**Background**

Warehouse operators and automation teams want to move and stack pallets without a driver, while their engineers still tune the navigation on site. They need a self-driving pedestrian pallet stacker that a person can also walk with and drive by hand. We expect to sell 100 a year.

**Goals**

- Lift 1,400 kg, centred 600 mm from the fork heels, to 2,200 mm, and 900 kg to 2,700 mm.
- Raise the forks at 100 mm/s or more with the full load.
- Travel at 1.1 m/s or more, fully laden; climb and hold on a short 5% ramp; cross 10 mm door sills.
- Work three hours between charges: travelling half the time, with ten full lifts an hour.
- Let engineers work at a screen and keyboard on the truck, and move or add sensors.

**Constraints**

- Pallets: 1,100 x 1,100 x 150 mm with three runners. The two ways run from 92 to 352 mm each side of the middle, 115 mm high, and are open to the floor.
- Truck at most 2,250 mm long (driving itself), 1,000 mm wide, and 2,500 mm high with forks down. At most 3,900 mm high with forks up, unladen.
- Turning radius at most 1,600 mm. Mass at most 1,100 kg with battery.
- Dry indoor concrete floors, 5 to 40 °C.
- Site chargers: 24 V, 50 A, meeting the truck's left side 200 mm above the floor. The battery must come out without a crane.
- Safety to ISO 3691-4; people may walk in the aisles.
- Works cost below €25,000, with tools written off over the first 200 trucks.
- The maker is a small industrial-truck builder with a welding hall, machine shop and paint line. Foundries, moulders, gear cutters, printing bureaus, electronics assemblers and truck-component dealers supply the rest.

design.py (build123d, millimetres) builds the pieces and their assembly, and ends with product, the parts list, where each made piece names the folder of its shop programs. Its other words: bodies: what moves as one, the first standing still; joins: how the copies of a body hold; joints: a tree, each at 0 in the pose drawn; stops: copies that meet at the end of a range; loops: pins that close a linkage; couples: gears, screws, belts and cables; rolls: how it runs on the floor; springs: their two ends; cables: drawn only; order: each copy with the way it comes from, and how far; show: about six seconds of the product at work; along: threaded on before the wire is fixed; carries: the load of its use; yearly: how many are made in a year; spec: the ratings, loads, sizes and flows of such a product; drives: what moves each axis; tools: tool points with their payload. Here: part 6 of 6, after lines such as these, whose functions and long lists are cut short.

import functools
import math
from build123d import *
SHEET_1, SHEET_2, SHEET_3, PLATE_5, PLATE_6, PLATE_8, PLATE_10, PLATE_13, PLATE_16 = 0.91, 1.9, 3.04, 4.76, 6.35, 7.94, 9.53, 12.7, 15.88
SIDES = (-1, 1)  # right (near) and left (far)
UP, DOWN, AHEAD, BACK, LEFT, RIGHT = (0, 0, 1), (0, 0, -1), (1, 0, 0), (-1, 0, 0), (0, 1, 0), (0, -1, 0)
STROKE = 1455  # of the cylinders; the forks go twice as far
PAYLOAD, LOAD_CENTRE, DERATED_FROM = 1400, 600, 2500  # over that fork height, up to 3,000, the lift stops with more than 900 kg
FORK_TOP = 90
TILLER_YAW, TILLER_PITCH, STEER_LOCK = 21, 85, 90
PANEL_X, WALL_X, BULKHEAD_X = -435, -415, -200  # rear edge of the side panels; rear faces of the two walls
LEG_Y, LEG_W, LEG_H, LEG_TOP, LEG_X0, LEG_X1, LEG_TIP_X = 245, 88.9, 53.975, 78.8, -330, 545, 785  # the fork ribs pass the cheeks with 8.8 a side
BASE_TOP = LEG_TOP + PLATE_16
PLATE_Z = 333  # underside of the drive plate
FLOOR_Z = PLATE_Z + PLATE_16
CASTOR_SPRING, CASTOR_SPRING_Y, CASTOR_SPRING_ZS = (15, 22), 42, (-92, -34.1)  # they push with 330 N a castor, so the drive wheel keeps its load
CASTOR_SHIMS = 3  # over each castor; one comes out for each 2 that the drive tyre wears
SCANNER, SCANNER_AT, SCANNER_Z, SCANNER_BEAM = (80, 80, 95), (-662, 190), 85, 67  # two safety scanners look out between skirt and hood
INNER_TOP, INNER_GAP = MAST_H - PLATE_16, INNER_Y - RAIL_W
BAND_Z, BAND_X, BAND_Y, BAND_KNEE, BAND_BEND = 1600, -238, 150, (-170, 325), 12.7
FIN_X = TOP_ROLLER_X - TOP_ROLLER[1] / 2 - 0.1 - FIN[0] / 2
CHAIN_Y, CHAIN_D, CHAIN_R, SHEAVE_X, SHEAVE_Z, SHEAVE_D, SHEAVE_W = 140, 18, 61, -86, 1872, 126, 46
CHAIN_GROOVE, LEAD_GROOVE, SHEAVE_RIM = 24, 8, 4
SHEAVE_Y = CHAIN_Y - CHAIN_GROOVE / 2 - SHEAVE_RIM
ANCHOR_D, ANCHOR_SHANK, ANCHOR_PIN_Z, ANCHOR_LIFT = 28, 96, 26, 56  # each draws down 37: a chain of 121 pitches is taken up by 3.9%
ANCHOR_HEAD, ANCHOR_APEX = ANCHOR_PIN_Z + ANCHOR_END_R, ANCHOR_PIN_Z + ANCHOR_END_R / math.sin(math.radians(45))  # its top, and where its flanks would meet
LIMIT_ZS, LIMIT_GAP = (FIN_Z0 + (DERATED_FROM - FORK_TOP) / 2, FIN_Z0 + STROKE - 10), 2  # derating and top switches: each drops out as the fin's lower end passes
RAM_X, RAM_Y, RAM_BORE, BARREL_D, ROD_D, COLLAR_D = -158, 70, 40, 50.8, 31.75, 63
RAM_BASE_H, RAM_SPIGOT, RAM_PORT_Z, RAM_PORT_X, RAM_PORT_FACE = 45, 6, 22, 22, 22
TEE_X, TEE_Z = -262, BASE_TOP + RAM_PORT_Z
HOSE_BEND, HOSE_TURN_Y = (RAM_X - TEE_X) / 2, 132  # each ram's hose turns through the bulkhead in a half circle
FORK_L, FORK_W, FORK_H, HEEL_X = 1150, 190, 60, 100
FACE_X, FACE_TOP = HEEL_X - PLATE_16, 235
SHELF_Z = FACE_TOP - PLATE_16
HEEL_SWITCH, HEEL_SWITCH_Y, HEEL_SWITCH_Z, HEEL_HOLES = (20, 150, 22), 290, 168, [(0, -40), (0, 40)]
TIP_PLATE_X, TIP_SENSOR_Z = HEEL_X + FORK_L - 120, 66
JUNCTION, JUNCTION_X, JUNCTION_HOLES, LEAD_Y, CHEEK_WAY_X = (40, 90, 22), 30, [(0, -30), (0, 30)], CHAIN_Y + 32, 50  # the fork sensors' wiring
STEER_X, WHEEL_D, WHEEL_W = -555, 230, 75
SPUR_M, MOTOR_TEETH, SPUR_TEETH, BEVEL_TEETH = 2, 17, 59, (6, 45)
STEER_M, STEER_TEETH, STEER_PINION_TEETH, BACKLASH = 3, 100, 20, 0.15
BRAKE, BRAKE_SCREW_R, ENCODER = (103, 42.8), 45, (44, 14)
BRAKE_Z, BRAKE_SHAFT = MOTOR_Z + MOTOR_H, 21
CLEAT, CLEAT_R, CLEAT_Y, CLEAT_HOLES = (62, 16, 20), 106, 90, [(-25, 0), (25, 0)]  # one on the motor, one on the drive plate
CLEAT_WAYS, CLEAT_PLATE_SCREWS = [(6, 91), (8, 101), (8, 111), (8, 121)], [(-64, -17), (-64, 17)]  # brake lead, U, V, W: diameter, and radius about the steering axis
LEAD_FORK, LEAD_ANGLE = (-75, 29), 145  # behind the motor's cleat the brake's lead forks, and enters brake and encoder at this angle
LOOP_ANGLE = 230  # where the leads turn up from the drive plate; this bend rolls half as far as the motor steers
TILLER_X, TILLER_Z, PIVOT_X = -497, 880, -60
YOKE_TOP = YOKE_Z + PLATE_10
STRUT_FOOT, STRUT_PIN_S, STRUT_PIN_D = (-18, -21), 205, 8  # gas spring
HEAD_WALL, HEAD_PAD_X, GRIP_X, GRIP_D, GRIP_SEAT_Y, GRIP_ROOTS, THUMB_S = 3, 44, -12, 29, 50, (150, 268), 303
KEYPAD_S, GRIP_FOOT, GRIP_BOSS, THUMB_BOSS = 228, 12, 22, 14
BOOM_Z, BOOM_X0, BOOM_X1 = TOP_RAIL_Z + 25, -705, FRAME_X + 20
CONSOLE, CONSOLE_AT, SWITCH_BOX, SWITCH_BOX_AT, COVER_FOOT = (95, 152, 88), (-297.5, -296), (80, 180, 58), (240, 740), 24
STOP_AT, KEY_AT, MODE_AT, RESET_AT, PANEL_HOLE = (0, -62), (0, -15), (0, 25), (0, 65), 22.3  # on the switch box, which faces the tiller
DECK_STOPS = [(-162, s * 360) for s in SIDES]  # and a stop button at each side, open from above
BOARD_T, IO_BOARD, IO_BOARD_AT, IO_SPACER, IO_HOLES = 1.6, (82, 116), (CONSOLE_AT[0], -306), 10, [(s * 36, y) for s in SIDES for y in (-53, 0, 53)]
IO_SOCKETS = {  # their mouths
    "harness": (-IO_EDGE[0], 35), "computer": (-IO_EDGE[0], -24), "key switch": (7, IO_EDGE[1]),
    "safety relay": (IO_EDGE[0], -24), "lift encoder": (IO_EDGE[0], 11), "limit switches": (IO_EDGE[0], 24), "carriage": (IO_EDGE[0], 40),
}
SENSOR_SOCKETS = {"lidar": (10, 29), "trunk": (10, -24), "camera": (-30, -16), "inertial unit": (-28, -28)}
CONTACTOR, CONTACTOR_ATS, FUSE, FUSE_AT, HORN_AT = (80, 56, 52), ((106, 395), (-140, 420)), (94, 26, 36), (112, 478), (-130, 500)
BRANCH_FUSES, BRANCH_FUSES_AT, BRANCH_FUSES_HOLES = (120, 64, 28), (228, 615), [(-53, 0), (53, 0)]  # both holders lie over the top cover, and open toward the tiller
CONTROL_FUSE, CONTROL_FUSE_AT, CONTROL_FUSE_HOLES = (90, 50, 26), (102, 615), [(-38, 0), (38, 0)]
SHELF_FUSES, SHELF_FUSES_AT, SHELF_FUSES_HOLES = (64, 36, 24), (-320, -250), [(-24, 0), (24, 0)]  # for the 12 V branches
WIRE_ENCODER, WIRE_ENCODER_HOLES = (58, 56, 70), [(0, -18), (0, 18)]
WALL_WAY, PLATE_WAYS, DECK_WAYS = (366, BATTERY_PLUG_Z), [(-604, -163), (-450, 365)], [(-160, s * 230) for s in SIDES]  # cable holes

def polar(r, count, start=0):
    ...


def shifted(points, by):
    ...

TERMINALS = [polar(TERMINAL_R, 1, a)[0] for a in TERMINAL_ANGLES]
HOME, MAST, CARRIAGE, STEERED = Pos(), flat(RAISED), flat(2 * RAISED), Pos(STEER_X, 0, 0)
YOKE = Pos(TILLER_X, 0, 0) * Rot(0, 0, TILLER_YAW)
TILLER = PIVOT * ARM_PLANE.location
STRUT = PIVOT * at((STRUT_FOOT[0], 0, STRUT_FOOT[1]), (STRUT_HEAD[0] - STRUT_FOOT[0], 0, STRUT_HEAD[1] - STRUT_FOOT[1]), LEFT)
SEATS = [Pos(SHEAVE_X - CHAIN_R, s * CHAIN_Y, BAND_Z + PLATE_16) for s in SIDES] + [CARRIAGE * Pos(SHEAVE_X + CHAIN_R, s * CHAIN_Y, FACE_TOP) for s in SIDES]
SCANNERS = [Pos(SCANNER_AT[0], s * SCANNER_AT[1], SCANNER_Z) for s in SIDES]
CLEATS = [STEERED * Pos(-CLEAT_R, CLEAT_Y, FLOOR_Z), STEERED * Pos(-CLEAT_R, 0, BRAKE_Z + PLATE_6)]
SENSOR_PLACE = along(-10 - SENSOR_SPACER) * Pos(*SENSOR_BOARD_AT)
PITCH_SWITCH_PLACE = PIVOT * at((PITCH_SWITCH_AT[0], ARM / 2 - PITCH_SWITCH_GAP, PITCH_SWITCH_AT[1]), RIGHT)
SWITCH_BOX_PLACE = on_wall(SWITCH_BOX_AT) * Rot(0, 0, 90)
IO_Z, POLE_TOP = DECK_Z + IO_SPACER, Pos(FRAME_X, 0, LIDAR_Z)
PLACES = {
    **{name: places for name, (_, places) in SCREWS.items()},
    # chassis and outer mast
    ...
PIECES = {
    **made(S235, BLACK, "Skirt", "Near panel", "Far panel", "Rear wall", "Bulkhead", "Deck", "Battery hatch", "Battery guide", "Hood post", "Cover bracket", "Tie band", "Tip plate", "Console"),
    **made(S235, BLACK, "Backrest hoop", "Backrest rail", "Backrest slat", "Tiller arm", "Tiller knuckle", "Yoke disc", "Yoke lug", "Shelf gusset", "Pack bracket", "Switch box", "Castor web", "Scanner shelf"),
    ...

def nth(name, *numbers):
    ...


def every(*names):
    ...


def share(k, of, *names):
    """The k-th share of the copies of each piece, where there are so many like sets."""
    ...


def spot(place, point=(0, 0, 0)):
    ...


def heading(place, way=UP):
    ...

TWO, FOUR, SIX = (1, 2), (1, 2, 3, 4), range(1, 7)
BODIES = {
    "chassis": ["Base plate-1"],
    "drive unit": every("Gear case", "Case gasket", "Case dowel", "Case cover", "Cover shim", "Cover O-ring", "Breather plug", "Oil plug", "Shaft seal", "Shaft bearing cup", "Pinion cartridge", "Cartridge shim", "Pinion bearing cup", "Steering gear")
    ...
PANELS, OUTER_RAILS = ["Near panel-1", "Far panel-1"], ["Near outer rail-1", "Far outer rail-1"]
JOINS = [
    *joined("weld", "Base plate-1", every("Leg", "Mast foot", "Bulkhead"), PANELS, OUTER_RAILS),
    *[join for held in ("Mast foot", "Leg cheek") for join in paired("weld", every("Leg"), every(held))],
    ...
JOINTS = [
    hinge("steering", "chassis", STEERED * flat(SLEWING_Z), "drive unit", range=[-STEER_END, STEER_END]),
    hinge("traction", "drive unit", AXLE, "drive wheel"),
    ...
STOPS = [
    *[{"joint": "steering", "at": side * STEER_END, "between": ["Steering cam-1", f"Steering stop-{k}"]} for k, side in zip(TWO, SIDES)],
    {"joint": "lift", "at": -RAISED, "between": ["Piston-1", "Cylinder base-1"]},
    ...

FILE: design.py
SPRINGS = [
    {"copy": copy, "from": [f"castor arm {k}", spot(place)], "to": [f"castor {k}", spot(place, (0, 0, CASTOR_SPRING_ZS[1] - CASTOR_SPRING_ZS[0]))]}
    for k, copy, place in zip((1, 1, 2, 2), every("Castor spring"), PLACES["Castor spring"])
]
COUPLES = [
    {"follows": "steering pinion", "drive": "steering", "ratio": -STEER_TEETH / STEER_PINION_TEETH, "between": ["Steering pinion-1", "Steering gear-1"]},
    {"follows": "pinion shaft", "drive": "traction", "ratio": -BEVEL_TEETH[1] / BEVEL_TEETH[0], "between": ["Bevel pinion-1", "Crown wheel-1"], "unit": True},
    {"follows": "traction rotor", "drive": "pinion shaft", "ratio": -SPUR_TEETH / MOTOR_TEETH, "between": ["Motor pinion-1", "Spur wheel-1"]},
    {"follows": "carriage", "drive": "lift", "ratio": 1, "cable": True},
    *[{"follows": f"sheave {k}", "drive": "lift", "ratio": math.degrees(1 / CHAIN_R), "cable": True} for k in TWO],
]


# ---------------------------------------------------------------- order of assembly
# The screws of wheels, drive unit, cylinders, mast and tiller take threadlocker; the slewing inner ring's faces and screws take sealant
def put(way, travel, *lots):
    """A step for each lot: a piece (all its copies), one copy, a group, or a list of copies."""
    return [{"put": lot if isinstance(lot, list) else every(lot) if lot in PLACES else [lot], "from": list(way), "travel": travel} for lot in lots]


def led(lot, *path):
    """A step whose way, seen from its place, is several straight moves."""
    return [{"put": every(lot) if isinstance(lot, str) and lot in PLACES else lot if isinstance(lot, list) else [lot], "path": [list(move) for move in path]}]


def sides(travel, *names, inward=False):
    """The near copy from the near side and the far one from the far side."""
    return [step for name in names for k, copy in enumerate(every(name)) for step in put((RIGHT, LEFT)[(k + inward) % 2], travel, copy)]


def own(travel, *lots, way=UP, then=()):
    """Each copy along its own axis: a screw from its head's side. then: the further moves that lead out of the chassis."""
    steps = []
    for lot in lots:
        ways = {}
        for copy in lot if isinstance(lot, list) else every(lot) if lot in PLACES else [lot]:
            name, k = copy.rsplit("-", 1)
            ways.setdefault(tuple(heading(PLACES[name][int(k) - 1], way)), []).append(copy)
        steps += [step for along_it, copies in ways.items() for step in (led(copies, scaled(along_it, travel), *then) if then else put(along_it, travel, copies))]
    return steps


def group(name, first, *steps):
    return [{"group": name, "steps": [{"put": first if isinstance(first, list) else [first]}, *[step for some in steps for step in some]]}]


def rings(name, k):
    return [f"{name} inner ring-{k}", f"{name} outer ring-{k}"]


def scaled(way, length):
    return [v * length for v in way]


UP_THE_ARM, YOKE_LEFT, YOKE_RIGHT = heading(TILLER), heading(YOKE, LEFT), heading(YOKE, RIGHT)
CHASSIS_ORDER = [
    {"put": ["Base plate-1"]},
    *put(DOWN, 80, "Leg", "Mast foot"), *put(AHEAD, 150, "Leg cheek"), *put(UP, 60, "Leg nose"),
    *put(AHEAD, 200, OUTER_RAILS), *put(BACK, 200, "Bulkhead", "Drive plate"), *put(UP, 500, "Rear wall", "Battery guide"),
    *put(RIGHT, 150, "Near panel"), *put(LEFT, 150, "Far panel"), *put(BACK, 320, "Deck"), *put(BACK, 360, "Skirt"), *put(DOWN, 320, "Castor web"), *put(DOWN, 160, "Castor shelf", "Scanner shelf"),
    *put(BACK, 120, "Hood post"), *put(UP, 300, "Cover bracket"), *put(BACK, 350, "Column web", "Tiller column", "Tie band"), *put(UP, 300, "Anchor shelf", "Shelf gusset"),
]
WHEEL_ORDER = [
    *[step for k in FOUR for step in group(
        f"roller {k}", f"Load roller-{k}", put(LEFT, 110, f"Roller axle-{k}"),
        *[put(way, 30, rings("Roller bearing", n), f"Roller shim-{n}") for way, n in ((RIGHT, 2 * k - 1), (LEFT, 2 * k))])],
    *[step for k in TWO for step in group(f"rocker {k}", f"Rocker-{2 * k - 1}", put(LEFT, 20, f"@roller {2 * k - 1}", f"@roller {2 * k}", f"Rocker-{2 * k}"))],
    *put(DOWN, 90, "@rocker 1", "@rocker 2"), *put(RIGHT, 140, "Rocker pin"), *sides(35, "Rocker stop"), *own(15, "Rocker set screw"),
    *put(DOWN, 170, *[nth("Castor shim", k, k + CASTOR_SHIMS) for k in range(CASTOR_SHIMS, 0, -1)]),
    *put(DOWN, 170, *[share(k, 2, "Castor plate", "Castor fork", "Castor arm", "Castor spring", "Castor wheel") for k in TWO]), *own(35, "Castor screw"),
]
TILLER_ORDER = [
    *group("stem", "Tiller stem-1", put(DOWN, 260, rings("Stem bearing", 2))), *put(UP, 270, "@stem"),
    *[step for lot in (rings("Stem bearing", 1), "Stem circlip") for step in led(lot, (0, 0, -34), (-260, 0, 0))],
    *led(every("Swing sensor", "Swing sensor ring"), (0, 0, -13), (0, 0, 0.01), (-260, 0, 0)), *own(22, "Swing sensor screw"),
    *group("yoke", "Yoke disc-1", put(UP, 20, "Yoke lug"), own(15, "Pivot bush"), put(YOKE_LEFT, 30, "Pitch switch"), led("Pitch switch nut", scaled(YOKE_RIGHT, 12), (0, 0, 90))), *put(UP, 30, "@yoke"), *own(90, "Yoke screw"),
    *put(heading(STRUT), 80, every("Gas spring rod", "Gas spring tube")), *put(YOKE_LEFT, 55, "Strut foot pin"),
    *group("arm", "Tiller arm-1", put(YOKE_RIGHT, 20, "Tiller knuckle-1"), put(YOKE_LEFT, 20, "Tiller knuckle-2")), *put(UP_THE_ARM, 330, "@arm"),
    *put(YOKE_RIGHT, 75, "Tiller pin", "Strut head pin", "Tiller stop"), *put(YOKE_LEFT, 10, "Tiller circlip"),
    *put(UP_THE_ARM, 190, "Tiller head"), *own(10, "Keypad"),
    *group(
        "cap", "Head cap-1", own(12, "Cap insert"), own(25, "Reversing pad", "Thumb wheel"), put(scaled(UP_THE_ARM, -1), 60, "Reversing pad nut"), own(12, "Thumb wheel nut", then=[scaled(UP_THE_ARM, -50)])),
    *put(UP_THE_ARM, 25, "@cap"), *own(15, "Cap screw"),
    *put(YOKE_RIGHT, 20, "Tiller grip-1"), *put(YOKE_LEFT, 20, "Tiller grip-2"), *own(120, "Grip washer", "Grip screw"),
]
DRIVE_ORDER = [
    *put(UP, 200, every("Steering motor", "Steering output")), *own(25, "Steering motor screw"), *own(10, "Steering key"), *put(DOWN, 40, "Steering pinion", "Steering circlip"),
    *group("bevel pinion", "Bevel pinion-1", put(UP, 100, "Pinion bearing cone-1", "Pinion spacer", "Pinion shim")),
    *group("cartridge", "Pinion cartridge-1", put(DOWN, 20, "Pinion bearing cup-1"), put(UP, 20, "Pinion bearing cup-2"), put(DOWN, 100, "@bevel pinion"), put(UP, 55, "Pinion bearing cone-2"), own(10, "Spur key"), put(DOWN, 90, "Cartridge shim")),
    *group("case cover", "Case cover-1", put(RIGHT, 25, "Shaft bearing cup-2", "Cover shim", "Cover O-ring"), own(12, "Oil plug-1")),
    *group(
        "motor", "Steering gear-1", put(UP, 20, every("Slewing inner ring", "Slewing outer ring")), put(UP, 90, every("Traction stator", "Traction rotor")), own(60, "Inner ring screw"),
        own(10, "Motor key"), put(DOWN, 30, "Motor pinion", "Motor circlip"), put(UP, 60, every("Brake body", "Brake disc")), own(55, "Brake screw"),
        put(UP, 35, every("Encoder body", "Encoder disc")), own(15, "Encoder screw")),
    *group(
        "drive unit", "Gear case-1", put(RIGHT, 20, "Shaft seal"), put(LEFT, 75, "Shaft bearing cup-1"), put(RIGHT, 100, "Wheel shaft"), put(LEFT, 80, "Shaft bearing cone-1", "Crown shim"),
        led("Crown key", (10, 0, 0), (0, 60, 0)), put(LEFT, 65, "Crown wheel", "Shaft bearing cone-2", "End washer-1", "Shaft end bolt", "@case cover"), own(25, "Case cover screw"),
        put(UP, 130, "@cartridge"), own(55, "Cartridge screw"), put(UP, 45, "Spur wheel", "Pinion nut", "Case dowel", "Case gasket", "@motor"), own(50, "Lid screw", "Steering cam", "Home screw"), own(12, "Breather plug", "Oil plug-2"),
        put(RIGHT, 190, every("Wheel centre", "Wheel tyre")), own(50, "Wheel bolt")),
    *put(DOWN, 560, "@drive unit"), *own(35, nth("Outer ring screw", 2, 3, 4, 5, 6, 7)), *own(35, nth("Outer ring screw", 1, 8), then=[(0, -100, 0), (0, -400, 0)]), *put(UP, 40, "Home switch", "Switch nut-1"),
    *put(BACK, 120, "Cleat plate"), *own(20, "Cleat plate screw"), *put(BACK, 120, "Cable cleat"), *own(30, "Cleat screw"),
]
LIFT_ORDER = [
    *put(AHEAD, 200, "Wire encoder"), *own(30, "Wire encoder screw"),
    *[step for k in TWO for step in (
        *group(f"rod {k}", f"Piston rod-{k}", put(DOWN, 20, f"Piston-{k}"), put(DOWN, 60, f"Wear ring-{k}", f"Piston screw-{k}")),
        *group(f"gland {k}", f"Cylinder gland-{k}", put(DOWN, 30, f"Rod seal-{k}", f"Gland O-ring-{k}"), put(UP, 20, f"Rod wiper-{k}")),
        *group(f"cylinder {k}", f"Cylinder barrel-{k}", put(DOWN, 20, f"Cylinder base-{k}"), put(UP, 20, f"Cylinder collar-{k}"), put(UP, STROKE, f"@rod {k}"), put(UP, 480, f"@gland {k}"), own(12, f"Bleed plug-{k}")))],
    *put(UP, 1820, "@cylinder 1", "@cylinder 2"), *own(25, nth("End washer", 2, 3), "Cylinder bolt", "Burst valve"),
    *[step for k in FOUR for step in group(f"anchor {k}", f"Chain anchor-{k}", put(DOWN, 70, f"Anchor nut-{2 * k - 1}"), put(RIGHT, 35, f"Anchor pin-{k}"), own(10, f"Anchor circlip-{k}", way=BACK))],
    *put(UP, 50, "@anchor 1", "@anchor 2"), *put(DOWN, 30, nth("Anchor nut", 2, 4)), *own(45, "Limit switch", nth("Switch nut", 2, 3), "Cable gland-1"),
    *group(
        "carriage", "Face plate-1", put(DOWN, 70, "Fork"), put(BACK, 1000, "Fork rib", "Heel doubler"), put(DOWN, 40, "Tip plate"), put(BACK, 40, "Carriage cheek"), put(UP, 280, "Chain shelf", "Shelf wing", "Cross bar"),
        put(UP, 360, "Backrest slat", "Backrest hoop"), put(AHEAD, 20, "Backrest rail"), own(20, nth("Roller stub", 3, 4, 5, 6)),
        *[put((RIGHT, LEFT)[(k + 1) % 2], 35, rings("Mast roller", k), f"Pad shim-{k}", f"Wear pad-{k}") for k in range(3, 7)],
        put(UP, 50, "@anchor 3", "@anchor 4"), put(DOWN, 30, nth("Anchor nut", 6, 8)), own(20, "Tip sensor", nth("Switch nut", 4, 5), "Heel switch", "Junction box"),
        own(30, "Heel switch screw", "Junction screw", nth("Deep grommet", 3, 4), "Cable gland-2")),
    *[step for k in TWO for step in group(f"sheave {k}", f"Sheave-{k}", *[put(heading(PLACES["Sheave shim"][n - 1]), 25, rings("Sheave bearing", n), f"Sheave shim-{n}") for n in (2 * k - 1, 2 * k)])],
    *group(
        "inner mast", "Top plate-1", put(DOWN, 20, "Inner rail", "Upper tie", "Sheave hanger"), put(BACK, 30, "Lower tie"), sides(20, "Rail fin"), own(20, nth("Roller stub", 1, 2)),
        *[put(way, 35, rings("Mast roller", k), f"Pad shim-{k}", f"Wear pad-{k}") for k, way in zip(TWO, (RIGHT, LEFT))],
        put(DOWN, 130, "@sheave 1", "@sheave 2"), own(85, "Sheave pin", way=DOWN), own(10, "Sheave circlip", "Wire eye"), put(DOWN, 700, "@carriage")),
    *put(UP, 1700, "@inner mast"), *own(45, "Rod screw"),
    *[step for k, side in zip(TWO, SIDES) for step in (
        *group(f"top roller {k}", f"Wear pad-{k + 6}", put((0, side, 0), 15, f"Pad shim-{k + 6}", rings("Top roller", k), f"Top roller spacer-{k}")),
        *led(f"@top roller {k}", (0, 0, 90), (0, 60 * side, 0)))],
    *own(60, "Top roller pin"), *own(25, "Top roller screw"),
    *group("tank", "Oil tank-1", put(UP, 20, "Tank clamp")),
    *group(
        "power pack", "Manifold-1", put(DOWN, 45, "Gear pump"), own(95, "Pump screw"), put(DOWN, 175, "@tank"), put(UP, 45, "Pump motor"), own(20, "Pump motor screw"),
        own(50, "Check valve", "Relief valve", "Lowering valve", "Hose elbow", "Pressure sensor"), put(AHEAD, 10, "Pack bracket"), own(30, "Manifold screw"), put(AHEAD, 10, "Pack pad")),
    *put(UP, 620, "@power pack"), *own(30, "Pack screw"),
]
WALL_ORDER = [
    *put(DOWN, 40, "Steering stop"), *put(BACK, 60, "Heat plate", "Traction drive", "Contactor", "Main fuse", "Control fuse", "Branch fuses", "Horn", "Oval grommet"), *own(35, "Traction drive screw", "Wall unit screw", "Horn screw"),
    *put(UP, 140, "Steering drive"), *own(40, "Steering drive screw"), *own(25, "Charging contacts", "Charger screw"),
    *led("Hose tee", (0, 0, 60), (-600, 0, 0)), *own(30, "Tee screw"), *own(55, "Small grommet", nth("Deep grommet", 1, 2), nth("Stop button", 2, 3)),
    *[step for k, side in zip((5, 6), SIDES) for step in own(70, f"Switch ring-{k}", then=[(0, -230 * side, 0), (250, 0, 0)])],
]
FRAME_ORDER = [
    *put(UP, 30, "Safety relay", "IO spacer", "IO board"), *own(15, "IO board screw"), *own(110, "Relay screw"),
    *group("switch box", "Switch box-1", own(55, "Stop button-1", "Key switch", "Mode switch", "Reset button"), own(50, nth("Switch ring", *FOUR))),
    *put(BACK, 200, "@switch box"), *put(UP, 90, "Console"), *own(12, "Console screw"),
    *group("near upright", "Upright-1", put(DOWN, 320, "Hammer nut-2", "Hammer nut-1"), put(UP, 30, "Hammer nut-3"), put(DOWN, 10, "Upright foot-1"), own(35, "Upright screw-1")),
    *group("far upright", "Upright-2", put(UP, 140, "Hammer nut-4"), put(DOWN, 480, "Hammer nut-6", "Hammer nut-5"), put(DOWN, 10, "Upright foot-2"), own(35, "Upright screw-2")),
    *[step for k in TWO for step in group(f"tie {k}", f"Frame tie-{k}", put(BACK, 110, f"Hammer nut-{5 + 2 * k}"), put(AHEAD, 30, f"Hammer nut-{6 + 2 * k}"))],
    *[step for k in TWO for step in group(f"post {k}", f"Frame post-{k}", put(UP, 60, f"Hammer nut-{10 + k}"))],
    *group("shelf rail", "Cross rail-1", put(RIGHT, 50, "Hammer nut-13"), put(LEFT, 260, "Hammer nut-14", "Hammer nut-15")),
    *group("guard rail", "Cross rail-2", put(RIGHT, 110, "Hammer nut-16"), put(LEFT, 110, "Hammer nut-17")),
    *group("top rail", "Top rail-1", put(RIGHT, 100, "Hammer nut-18")),
    *group("boom", "Sensor boom-1", put(BACK, 270, nth("Small hammer nut", 3, 5), "Small hammer nut-4"), put(DOWN, 15, "Inertial unit"), own(12, nth("Small slot screw", 4, 5)), own(30, "Camera", "Camera screw")),
    *group("pole", "Lidar pole-1", put(DOWN, 140, nth("Small hammer nut", 1, 2), "Board hammer nut-2", "Board hammer nut-1"), put(UP, 20, "Lidar mount", "Lidar plate"), own(70, "Mount screw"),
           put(UP, 20, every("Lidar base", "Lidar window", "Lidar cap")), own(15, "Lidar screw")),
    *group("monitor", "Monitor panel-1", put(RIGHT, 20, every("Monitor", "Monitor screen")), own(15, "Monitor screw")),
    *group("shelf", "Computer shelf-1", put(UP, 20, "Computer", "Radio", "Shelf fuses"), own(15, "Shelf screw")),
    *group("tray", "Keyboard tray-1", put(DOWN, 40, every("Converter", "Converter lamp")), own(15, "Converter screw")),
    *group("guard", "Mast guard-1", put(BACK, 20, "Guard angle"), own(20, "Guard screw", "Guard nut")),
    *put(UP, 20, "@guard"), *own(15, "Angle screw"), *put(BACK, 60, "@post 1", "@post 2"), *own(60, every("Slot washer")[8:], "Post screw"), *put(UP, 20, "@near upright", "@far upright"), *own(20, "Foot screw"),
    *put(RIGHT, 40, "@tie 1"), *put(LEFT, 40, "@tie 2"), *own(60, nth("Slot washer", 7, 8), "Tie screw"), *put(BACK, 40, "@shelf rail", "@top rail"), *put(DOWN, 40, "@guard rail"), *own(60, every("Slot washer")[:6], "Rail screw"),
    *sides(15, "Joint plate"), *put(RIGHT, 15, "Near brace"), *put(LEFT, 15, "Far brace"), *own(15, nth("Slot screw", 1, 2, *range(5, 11), 14, 15)),
    *put(UP, 20, "@boom", "@pole"), *own(70, "Pole washer", "Pole screw"), *put(RIGHT, 20, "Sensor board spacer", "Sensor board"), *own(15, "Sensor board screw"),
    *put(UP, 15, "Pole stay"), *put(LEFT, 15, "Boom brace"), *own(12, "Slot screw-16", nth("Small slot screw", 1, 2, 3)),
    *led("@shelf", (0, 0, 20), (-200, 0, 0)), *own(12, nth("Slot screw", 11, 12, 13)), *put(RIGHT, 30, "@monitor", "@tray"), *own(12, "Tray screw", nth("Slot screw", 3, 4)), *put(UP, 20, "Keyboard"), *own(15, "Keyboard screw"),
]
LAST_ORDER = [
    *[step for k in SIX for step in led(share(k, 6, "Bed roller", "Bed axle"), (0, 0, 60), (0, 800, 0))],
    *put(LEFT, 800, "Battery"), *own(35, "Battery stop"), *put(LEFT, 15, "Battery hatch"), *own(25, "Hatch screw", "Battery bolt"),
    *led("Safety scanner", (0, 0, 65), (-160, 0, 0)), *own(15, "Scanner screw"), *own(10, "Rating plate"),
    *put(BACK, 340, "Top cover"), *put(BACK, 150, "Rear hood"), *own(16, "Cover washer", "Cover screw", "Hood screw"),
    *led("Pallet", (0, 0, 5), (1200, 0, 0)),
]


# ---------------------------------------------------------------- chains, hoses and cables
def line(d, *points, finish="black rubber"):
    """A line through points: (x, y, z) on the chassis or (body, (x, y, z)), each with its direction if that is given."""
    points = [p if isinstance(p[0], str) else ("chassis", p) for p in points]
    places = [Vector(*p[1]) for p in points]
    legs = [b - a for a, b in zip(places, places[1:])]
    ways = [(a + b).normalized() for a, b in zip(legs, legs[1:])]
    first, last = legs[0].normalized(), legs[-1].normalized()
    ways = [first * (2 * first.dot(ways[0])) - ways[0], *ways, last * (2 * last.dot(ways[-1])) - ways[-1]] if ways else [first, last]
    return {"d": d, "finish": finish, "through": [[p[0], [round(v, 2) for v in place], list(p[2]) if len(p) > 2 else [round(v, 3) for v in way]] for p, place, way in zip(points, places, ways)]}


def riding(body, *points, place=HOME):
    return [(body, spot(place, p)) for p in points]


def over_sheave(y):
    return [("inner mast", spot(MAST, (SHEAVE_X - x, y, SHEAVE_Z + z)), (z / CHAIN_R, 0, x / CHAIN_R)) for x, z in polar(CHAIN_R, 8)[:5]]


def chain(side, fixed, carried):
    end = (0, 0, ANCHOR_LIFT + ANCHOR_HEAD)
    return line(CHAIN_D, ("chassis", spot(fixed, end), UP), *over_sheave(side * CHAIN_Y), ("carriage", spot(carried, end), DOWN), finish="blackened steel")


def ram_hose(side):
    """From the tee, in a half circle through the bulkhead, to the burst valve."""
    turn = [entry((TEE_X + HOSE_BEND * (1 - cos), side * (HOSE_TURN_Y + HOSE_BEND * sin), TEE_Z), (sin, side * cos, 0)) for cos, sin in polar(1, 8)[:5]]
    return line(HOSE, entry((TEE_X, side * 44, TEE_Z), (0, side, 0)), *turn, entry((RAM_X, side * (RAM_Y + RAM_PORT_X + 34), TEE_Z), (0, -side, 0)))


def to_motor(way, feed, *tail):
    """From the traction drive to the fixed cleat, then round the motor, up in a half circle and back to the motor's cleat.
    470 or more lies free between the cleats, and 280 would reach at the stops; the four leads are tied into a flat band."""
    (d, r), low, high = way, FLOOR_Z + 5, BRAKE_Z + PLATE_6 + CLEAT[2] / 2
    bend, hole = (high - low) / 2, (CLEAT_R - r, 0, CLEAT[2] / 2)
    loop = []
    for k, (cos, sin) in enumerate(polar(1, 8)[:5]):
        place = STEERED * Rot(0, 0, LOOP_ANGLE + math.degrees(bend * sin / r))
        loop.append(("chassis" if k < 2 else "drive unit", spot(place, (r, 0, low + bend * (1 - cos))), heading(place, (0, cos, sin))))
    return line(d, *feed, ("chassis", spot(CLEATS[0], hole), RIGHT), ("chassis", (STEER_X - r, 0, low), RIGHT), *loop, ("drive unit", spot(CLEATS[1], hole), LEFT), *riding("drive unit", *[(*p, high) for p in tail], place=STEERED))


def wall_studs(where, size, half):
    return [(WALL_X - size[2], where[0] + s * half, where[1]) for s in SIDES]


def entry(point, way):
    return "chassis", point, way


def io_plug(name):
    return (*shifted([IO_SOCKETS[name]], IO_BOARD_AT)[0], IO_Z + BOARD_T + 3.5)


def sensor_plug(name):
    return spot(SENSOR_PLACE, (*SENSOR_SOCKETS[name], BOARD_T + 3.5))


def switch_end(where):
    return spot(SWITCH_BOX_PLACE, (*where, SWITCH_BOX[2] - 46))


def shelf_fuse(x, y):
    return spot(PLACES["Shelf fuses"][0], (x, y, SHELF_FUSES[2] / 2))


def limit_end(k):
    return FIN_X, 366, LIMIT_ZS[k]


HOSE, RED, GREY = 13, "red rubber", "#c4c6c2 rubber"
B_PLUS, B_MINUS, (FUSE_OUT, FUSE_IN), (MAIN_IN, MAIN_OUT) = (-467, 240, 451), (-467, 304, 451), wall_studs(FUSE_AT, FUSE, 22), wall_studs(CONTACTOR_ATS[0], CONTACTOR, 12)
BRANCHES = {name: (WALL_X - 11, BRANCH_FUSES_AT[0] - 36 + 24 * k, BRANCH_FUSES_AT[1] - 30) for k, name in enumerate(("pump", "feed", "traction", "steering"))}
CONTROLS = {name: (WALL_X - 11, CONTROL_FUSE_AT[0] + y, CONTROL_FUSE_AT[1] + 23 * s) for name, y, s in (("minus", -20, -1), ("feed", -6, -1), ("harness", 8, -1), ("charge", 22, -1), ("converter", -12, 1))}
# Rails
# - 24 V, 400 A: battery, main fuse, main contactor, branch fuses, in 70 mm2 cable of the 125 C class.
# - from the branch fuses: traction drive (200 A peak) and pump contactor with pump motor (180 A), each 200 A in 35 mm2; steering drive, 30 A in 6 mm2.
# - from the main fuse, ahead of the main contactor, in 16 mm2 to the control fuses: 60 A, 10 A and 20 A.
# - 60 A in 10 mm2: charging contacts. They charge with the key off, after a stop and with a flat battery, and an open contactor parts the drives from the charger too.
# - 10 A: control harness, IO board (7.5 A fuse), key switch; then safety relay, scanners, horn, switches, the drives' logic and the converter's remote input.   20 A: converter, which is off with the key.
# - their minus comes from the traction drive's minus stud: in 2.5 mm2 to the control harness, and in 4 mm2 to the bar in the control fuse holder, for the converter.
# - 12 V, 25 A: converter, in 4 mm2 to the shelf fuses; from them computer 7.5 A, monitor 3 A, radio 2 A, and 3 A for the trunk cable to the sensor board.   5 V, 2 A: sensor board to camera and inertial unit.
# Drivers and inputs
# - traction motor and encoder, tiller head, and the minus of the brake's and the main contactor's coils: traction drive.   Steering motor with its encoder, home switch, swing sensor: steering drive.
# - at power-up the steering turns toward the cam's edge, on whichever side the home switch shows it to be.
# - horn, and the minus of the pump contactor's and the lowering valve's coils: IO board, by the control harness.   Limit switches, junction box (heel switches, tip sensors): IO board.
# - draw-wire encoder: CAN, at the IO board.   Pressure sensor: CAN, by the control harness. Past the lower limit switch the pump stops at more than 140 bar, which is 900 kg; past the upper one it always stops.
# - mode switch, pitch switch, both scanners, and the traction encoder's pulses by the travel cable: safety relay.
# Stop circuit: the three stop buttons lie in series in both loops of the safety relay. Either of its first two contacts alone stops the truck, and the IO board reads both.
# - first contact, by the control harness: plus of the main contactor's coil and of the lowering valve, and the drives' enable.
# - second contact, by a cable of its own: plus of the pump contactor's coil.
# - third contact, behind the second, by the travel cable: the traction drive's travel input, and plus of the brake, which springs close. That cable also tells the drive the mode.
# - the relay picks up again only by the reset button, through the mirror contacts of both contactors; so also after each turn of the mode switch.
# Modes, set by the mode switch's key
# - manual: the third contact closes only while the pitch switch is covered; the drives obey the tiller, and take no demand from the computer.
# - automatic: it closes only while the scanners' fields are free; pulling the tiller down latches a stop. The truck travels hood first, with a field of 1.2 m for the 0.72 m that it brakes in;
#   forks first, the relay allows 0.3 m/s, and the tip sensors stop it.
# The charging contacts lie behind a diode, and are dead until a charger meets them.
# Oil: tank, pump, check valve, hose, tee, burst valves, rams; back by the lowering valve. The relief valve lies between pump and check valve.
# Cables are tied to the frame and walls every 150; ties, lugs and plugs are left out, and a cable's cores are one line
CABLES = [
    *[chain(side, SEATS[k], SEATS[k + 2]) for k, side in enumerate(SIDES)],  # BL534 leaf chains, pinned in the anchors' slots
    line(1, (RAM_X, 0, BASE_TOP + WIRE_ENCODER[2]), ("inner mast", spot(MAST, (RAM_X, 0, INNER_TOP - 18))), finish="steel"),
    # hoses: compact two-wire hose DN6, 400 bar, least bend radius 45
    line(HOSE, ("chassis", *[f(PLACES["Hose elbow"][0], p) for f, p in ((spot, (36, 0, 19)), (heading, AHEAD))]), ("chassis", (-430, -222, 338), DOWN), (-397, -208, 211), (-391, -163, 157), (-381, -78, 129), (-355, -21, 119), ("chassis", (TEE_X - 44, 0, TEE_Z), AHEAD)),
    *[ram_hose(side) for side in SIDES],
    # power
    line(16, (-304, 362, 470), (-360, 365, 470), (-415, 366, 470), (-451, 343, 473), (-473, 299, 478), (-476, 239, 480), FUSE_IN, finish=RED),
    line(16, (-304, 362, 440), (-360, 365, 440), (-415, 366, 440), (-455, 344, 445), B_MINUS),
    line(16, FUSE_OUT, (-465, 92, 433), MAIN_IN, finish=RED),
    line(16, MAIN_OUT, (-466, 137, 419), (-458, 158, 448), (-429, 201, 519), entry(BRANCHES["feed"], UP), finish=RED),
    line(12, entry(BRANCHES["traction"], DOWN), (-428, 241, 528), (-460, 241, 481), B_PLUS, finish=RED),
    line(12, entry(BRANCHES["pump"], DOWN), (-434, 159, 518), (-464, 66, 482), (-463, -3, 444), (-462, -72, 399), (-467, -128, 420), finish=RED),
    line(12, (-467, -152, 420), (-478, -188, 432), (-486, -215, 470), (-488, -217, 535), (-488, -230, 579), finish=RED),
    line(12, (-528, -230, 579), (-528, -217, 535), (-510, -208, 461), (-485, -160, 434), (-452, -69, 434), (-452, -8, 433), (-501, 99, 444), (-512, 163, 451), (-494, 236, 457), B_MINUS),
    to_motor(CLEAT_WAYS[1], [(-467, 256, 451), (-590, 215, 376), (-621, 187, 355), (-653, 117, 355)], (-84, 41), TERMINALS[0]),
    to_motor(CLEAT_WAYS[2], [(-467, 272, 451), (-540, 239, 417), (-623, 189, 365), (-661, 130, 353)], (-80, 56), TERMINALS[1]),
    to_motor(CLEAT_WAYS[3], [(-467, 288, 451), (-559, 256, 397), (-637, 189, 358), (-672, 125, 353)], (-80, 68), TERMINALS[2]),
    line(6, entry(BRANCHES["steering"], DOWN), (-426, 269, 547), (-434, 280, 513), (-452, 292, 484), (-486, 305, 448), (-540, 310, 385), finish=RED),
    line(6, (-520, 310, 385), (-493, 307, 417), B_MINUS),
    line(7, (-562, 285, 385), (-560, 278, 435), (-557, 248, 483), (-555, 208, 500)),
    *[line(7, (-280, 400, 200 + 5 * s), (-292, 372, 204 + 5 * s), (-350, 365 + 5 * s, 228), (-430, 365 + 5 * s, 285), (-450, 365 + 5 * s, 341), *on_to, finish=f) for s, f, on_to in (
        (-1, RED, [(-453, 357, 374), (-459, 333, 399), (-466, 296, 416), (-472, 229, 436), (-433, 170, 471), (-419, 138, 520), entry(CONTROLS["charge"], UP)]),
        (1, "black rubber", [(-452, 367, 384), (-460, 348, 415), B_MINUS]))],
    line(8, FUSE_OUT, (-433, 93, 539), entry(CONTROLS["feed"], UP), finish=RED),
    line(4, entry(CONTROLS["harness"], DOWN), (-430, 125, 556), (-447, 174, 510), (-456, 202, 475), (-459, 219, 445), (-459, 228, 428), finish=RED),
    line(4, B_MINUS, (-478, 268, 425), (-470, 248, 412), (-459, 228, 400)),  # the control harness's minus
    line(6, B_MINUS, (-489, 276, 478), (-480, 240, 496), (-451, 162, 526), (-422, 98, 555), entry(CONTROLS["minus"], UP)),  # the converter's minus
    line(8, entry(CONTROLS["converter"], UP), (-419, 92, 713), (-424, 87, 784), (-412, 72, 818), (-393, 20, 840), (-378, -170, 885), (-350, -285, 925), (-345, -336, 930)),
    # control harness and its branches
    line(10, io_plug("harness"), (-364, -256, 817), (-378, -210, 809), (-379, -100, 806), (-380, 20, 806), (-416, 99, 806), (-429, 127, 771), (-424, 114, 705), (-423, 120, 674), (-424, 152, 613), (-420, 170, 513), (-429, 182, 463), (-452, 204, 420), (-459, 228, 400)),
    line(3, io_plug("harness"), (-356, -275, 820), (-361, -279, 850), (-348, -295, 902), (-332, -336, 925)),  # the converter's remote input
    to_motor(CLEAT_WAYS[0], [(-459, 262, 420), (-527, 248, 390), (-577, 220, 372), (-624, 166, 353)], LEAD_FORK, polar(BRAKE[0] / 2, 1, LEAD_ANGLE)[0]),
    line(4, *riding("drive unit", (*LEAD_FORK, BRAKE_Z + PLATE_6 + CLEAT[2] / 2), (-57, 34, 518), (-43, 29, 535), (*polar(ENCODER[0] / 2, 1, LEAD_ANGLE)[0], BRAKE_Z + BRAKE[1] + 8), place=STEERED)),  # the encoder's cores
    line(4, (-459, 240, 385), (-462, 208, 385), (-457, 173, 385), (-445, 133, 385)),
    line(5, (-459, 235, 400), (-466, 180, 360), (-433, 90, 352), (-419, 27, 362), (-421, -66, 402), (-440, -113, 425)),
    line(4, (-459, 235, 420), (-492, 188, 524), (-446, 69, 537), (-418, -24, 530), (-430, -98, 505)),
    line(4, (-459, 235, 410), (-469, 194, 372), (-464, 149, 355), (-424, 31, 353), (-419, -34, 371), (-458, -101, 414), (-467, -166, 451), (-505, -215, 462), (-556, -244, 450), (-595, -265, 422)),
    line(4, (-459, 235, 392), (-467, 191, 359), (-468, 152, 352), (-465, 30, 351), (-468, -27, 351), (-491, -136, 358), spot(PLACES["Pressure sensor"][0], (0, 0, 48))),
    line(5, (-459, 290, 380), (-482, 290, 374), (-508, 290, 370)),
    line(4, entry(spot(PLACES["Home switch"][0], (0, 0, 50)), UP), (-698, -57, 412), (-705, 18, 396), (-696, 100, 356), (-659, 169, 351), (-612, 224, 354), (-582, 265, 370)),
    line(4, (-462, 29, 569), (-461, 69, 559), (-452, 146, 551), (-437, 208, 543), (-433, 230, 515), (-455, 222, 456), (-475, 234, 422), (-515, 262, 385)),
    line(
        6, *riding("tiller", (0, 4, 314), (13, 12, 275), (14, 13, 140), (14, 12, 20), place=TILLER), *riding("tiller yoke", (-72, 4, 918), (-32, 0, 908), (-4, 0, 875), place=YOKE),
        ("tiller yoke", (TILLER_X, 0, YOKE_TOP), DOWN), ("chassis", (TILLER_X, 0, 545), DOWN), (-464, 15, 499), (-442, 74, 466), (-470, 159, 449), (-466, 218, 420), (-459, 250, 410)),
    line(
        2.5, *riding("tiller yoke", (0, 0, 23), place=PITCH_SWITCH_PLACE), *riding("tiller yoke", (-38, -7, 848), (-24, -6, 858), (-6, -5, 852), (0, -5, YOKE_TOP - 10), place=YOKE),
        ("chassis", (TILLER_X, -5, 545), DOWN), (-475, -62, 490), (-439, -145, 522), (-418, -160, 570), (-419, -160, 740), (-415, -154, 807), (-385, -137, 826), (-346, -126, 830)),
    line(2, *riding("tiller", (8, 0, 314), (22, 12, 300), (32, 14, 278), (32, 6, 250), (35, 0, 234), (HEAD_PAD_X, 0, KEYPAD_S), place=TILLER)),
    *[line(2, *riding("tiller", (0, 8 * s, 314), (0, 18 * s, 305), (0, (GRIP_SEAT_Y - 20) * s, THUMB_S), place=TILLER)) for s in SIDES],
    # stop circuit and mast
    line(5, io_plug("key switch"), (-304, -230, 816), (-338, -226, 810), (-362, -200, 805), (-364, -100, 804), (-365, 135, 804), (-402, 198, 812), (-423, 216, 793), (-420, 222, 762), switch_end(KEY_AT)),
    line(5, (-336, -97, 815), (-340, -60, 806), (-348, 40, 804), (-354, 165, 804), (-401, 226, 812), (-424, 248, 793), (-420, 260, 762), switch_end(MODE_AT)),
    line(6, (-324, -97, 818), (-327, -58, 807), (-335, 40, 805), (-344, 180, 805), (-401, 252, 813), (-424, 280, 793), (-420, 297, 762), switch_end(RESET_AT)),
    line(4, switch_end(RESET_AT), (-419, 275, 722), (-419, 208, 722), switch_end(STOP_AT)),
    line(4, switch_end(RESET_AT), (-419, 306, 690), (-418, 300, 580), (-418, 265, 512), (-419, 212, 485), (-421, 168, 446), (-440, 133, 408)),
    line(5, (-346, -150, 830), (-385, -162, 826), (-416, -174, 808), (-421, -178, 740), (-419, -178, 570), (-419, -178, 498), (-440, -167, 436)),
    line(6, (-346, -138, 830), (-385, -149, 827), (-417, -164, 808), (-421, -168, 740), (-419, -168, 570), (-418, -147, 494), (-418, -69, 430), (-418, -10, 392), (-421, 77, 357), (-445, 154, 352), (-463, 209, 358), (-459, 252, 378)),  # the travel cable

    line(6, (-346, -162, 830), (-386, -175, 827), (-417, -185, 808), (-421, -188, 740), (-419, -188, 570), (-421, -190, 450), (-440, -187, 374), (-505, -174, 364), (-575, -165, 376), entry((*PLATE_WAYS[0], PLATE_Z), DOWN), (-600, -161, 270), (-604, -172, 177), spot(SCANNERS[0], (SCANNER[0] / 2, 20, 25))),
    line(6, spot(SCANNERS[0], (-28, SCANNER[1] / 2, 15)), (-720, -95, 100), (-733, 0, 100), (-720, 95, 100), spot(SCANNERS[1], (-28, -SCANNER[1] / 2, 15))),
    line(6, io_plug("safety relay"), (-240, -315, 821), (-243, -265, 820), (-244, -215, 818), (-262, -182, 816), (-284, -165, 822)),
    line(5, (*DECK_STOPS[0], 754), (-165, -318, 730), (-160, -255, 748), (*DECK_WAYS[0], 797), (-178, -208, 822), (-210, -186, 822), (-236, -166, 807), (-262, -148, 810), (-284, -140, 822)),
    line(5, (*DECK_STOPS[1], 754), (-165, 318, 730), (-160, 255, 748), (*DECK_WAYS[1], 797), (-178, 208, 822), (-208, 186, 816), (-238, 165, 805), (-285, 100, 804), (-296, -50, 806), (-298, -97, 815)),
    line(4, limit_end(1), (FIN_X - 3, 388, 1605), (FIN_X - 3, 388, 1445), limit_end(0)),
    line(5, limit_end(0), (-108, 384, 1375), (-128, 342, 1280), (-130, 328, 900), (-158, 292, 815), (-212, 235, 804), (-224, 100, 803), (-224, -150, 803), (-232, -260, 804), io_plug("limit switches")),
    line(5, (-178, 18, 165), (-182, 20, 240), (-183, 22, 740), (-190, 15, 806), (-208, -25, 808), (-212, -190, 803), (-229, -276, 807), io_plug("lift encoder")),
    line(
        6, io_plug("carriage"), (-240, -256, 808), (-226, -222, 808), (-218, -120, 812), (-214, 90, 812), (-178, 162, 845), ("chassis", (SHEAVE_X - CHAIN_R, LEAD_Y, 950), UP), ("chassis", (SHEAVE_X - CHAIN_R, LEAD_Y, BAND_Z + 45), UP), *over_sheave(SHEAVE_Y + 2 * SHEAVE_RIM + CHAIN_GROOVE + LEAD_GROOVE / 2),
        *[("carriage", spot(CARRIAGE, (SHEAVE_X + CHAIN_R, LEAD_Y, z)), DOWN) for z in (FACE_TOP + 30, SHELF_Z)], *riding("carriage", (-16, 160, 178), (20, 90, 185), (JUNCTION_X, 23, 205), place=CARRIAGE)),
    *[line(4, *riding("carriage", (11, 12 * s, 208), (-8, 60 * s, 185), (-8, 150 * s, 168), (2, 193 * s, 166), (38, 198 * s, 168), (CHEEK_WAY_X, 215 * s, 168), (58, 260 * s, 168), (76, 287 * s, 168), (HEEL_X, HEEL_SWITCH_Y * s, HEEL_SWITCH_Z), place=CARRIAGE)) for s in SIDES],
    *[line(4, *riding("carriage", (40, 23 * s, 205), (40, 110 * s, 150), (48, 155 * s, 85), (85, 161 * s, 64), (200, 161 * s, 64), (940, 161 * s, 64), (1012, 165 * s, 64), (1052, 228 * s, 66), (TIP_PLATE_X - 36, LEG_Y * s, TIP_SENSOR_Z), place=CARRIAGE)) for s in SIDES],
    # computer and sensors
    line(6, (-304, 0, 2143), (-286, 0, 2118), (-298, -4, 2050), (-342, -12, 1880), (-344, -32, 1815), sensor_plug("lidar"), finish=GREY),
    line(4, (BOOM_X0, -22, BOOM_Z), (-670, -16, 1698), (-560, -16, 1699), (-430, -24, 1716), sensor_plug("camera")),
    line(4, (-480, -11, 1687), (-455, -26, 1692), (-410, -30, 1708), sensor_plug("inertial unit")),
    line(8, sensor_plug("trunk"), (-328, -42, 1690), (-290, -35, 1560), (-268, 0, 1350), (-262, 42, 1130), (-270, 48, 1062), (-280, 25, 1040)),
    line(6, (-425, 270, 1290), (-416, 268, 1228), (-355, 264, 1192), (-285, 240, 1192), (-264, 150, 1145), (-298, 58, 1080), (-310, 25, 1045)),
    line(5, (-400, 274, 1290), (-414, 277, 1190), (-452, 276, 1090), (-440, 225, 990), (-418, 0, 925), (-412, -200, 932), (-362, -275, 955), (-340, -290, 1002), shelf_fuse(-16, -18)),
    line(4, (-261, -372, 1030), (-241, -352, 1034), (-244, -315, 1040), (-262, -265, 1040), (-270, -225, 1040)),
    line(7, (-300, -336, 960), (-303, -310, 983), shelf_fuse(12, -18)),
    line(5, shelf_fuse(32, 0), (-270, -243, 1020), (-262, -225, 1020)),
    line(4, shelf_fuse(-32, 10), (-379, -235, 1015), (-385, -190, 1011), (-383, -120, 1011), (-383, 20, 1011), (-368, 75, 1020)),
    line(4, shelf_fuse(-32, 2), (-379, -239, 1021), (-385, -190, 1016), (-383, -120, 1016), (-384, 21, 1016), (-355, 47, 1017), (-298, 44, 1028), (-280, 25, 1040)),  # the trunk cable's 12 V cores
    line(5, (-379.5, -60, 1030), (-404, -72, 1008), (-406, -135, 900), (-404, -255, 850), (-397, -318, 834), (-368, -334, 826), io_plug("computer")),
    line(5, (-350, 75, 1035), (-350, 25, 1035)),
]

product = {
    "name": "Autonomous pallet stacker",
    "yearly": 100,
    "pieces": PIECES,
    "bodies": BODIES,
    "joins": JOINS,
    "joints": JOINTS,
    "stops": STOPS,
    "loops": [{"between": ["gas spring tube", "tiller"], "at": spot(TILLER, (0, 0, STRUT_PIN_S)), "axis": YOKE_LEFT}],
    "couples": COUPLES,
    "springs": SPRINGS,
    "rolls": {"along": AHEAD, "driven_by": "traction", "wheels": [["traction", "Wheel tyre-1"], *[[f"load roller {k}", f"Load roller-{k}"] for k in FOUR], *[[f"castor wheel {k}", f"Castor wheel-{k}"] for k in TWO]]},
    "drives": [
        {"joint": "traction", "by": ["Traction stator-1", "Traction rotor-1"], "rated": 120, "peak": 300, "speed": 645, "brake": True},  # 5.1 N m through 26:1, less losses; the brake holds the laden truck on 11%
        {"joint": "steering", "by": ["Steering motor-1", "Steering output-1"], "rated": 140, "peak": 210, "speed": 50},  # 30 N m through 5:1
        {"joint": "lift", "by": ["Cylinder barrel-1", "Piston rod-1"], "rated": 34000, "peak": 36400, "speed": 57, "brake": True},  # two rods of 31.75 at 215 and 230 bar; its brake is the check valve
    ],
    "tools": [{"on": "Fork-1", "at": spot(CARRIAGE, (HEEL_X + LOAD_CENTRE, 0, FORK_TOP)), "payload_kg": PAYLOAD}],
    "carries": [{"on": every("Fork"), "newtons": round(9.81 * PAYLOAD)}],
    "cables": CABLES,
    "order": CHASSIS_ORDER + WHEEL_ORDER + TILLER_ORDER + WALL_ORDER + DRIVE_ORDER + LIFT_ORDER + FRAME_ORDER + LAST_ORDER,
    "show": [
        {"move": {"traction": 300}, "seconds": 1.2},
        {"move": {"lift": 900}, "seconds": 1.8},
        {"move": {"lift": 0}, "seconds": 1.2},
        {"move": {"traction": 0}, "seconds": 1},
        {"move": {"steering": -75, "tiller swing": -30 - TILLER_YAW, "tiller pitch": 50}, "seconds": 1},
        {"move": {"steering": 0, "tiller swing": 0, "tiller pitch": 0}, "seconds": 1},
    ],
    "spec": {"grams": 950000, "volts": 24, "loads": [{"in": "Cylinder barrel-1", "bar": 230}]},
}
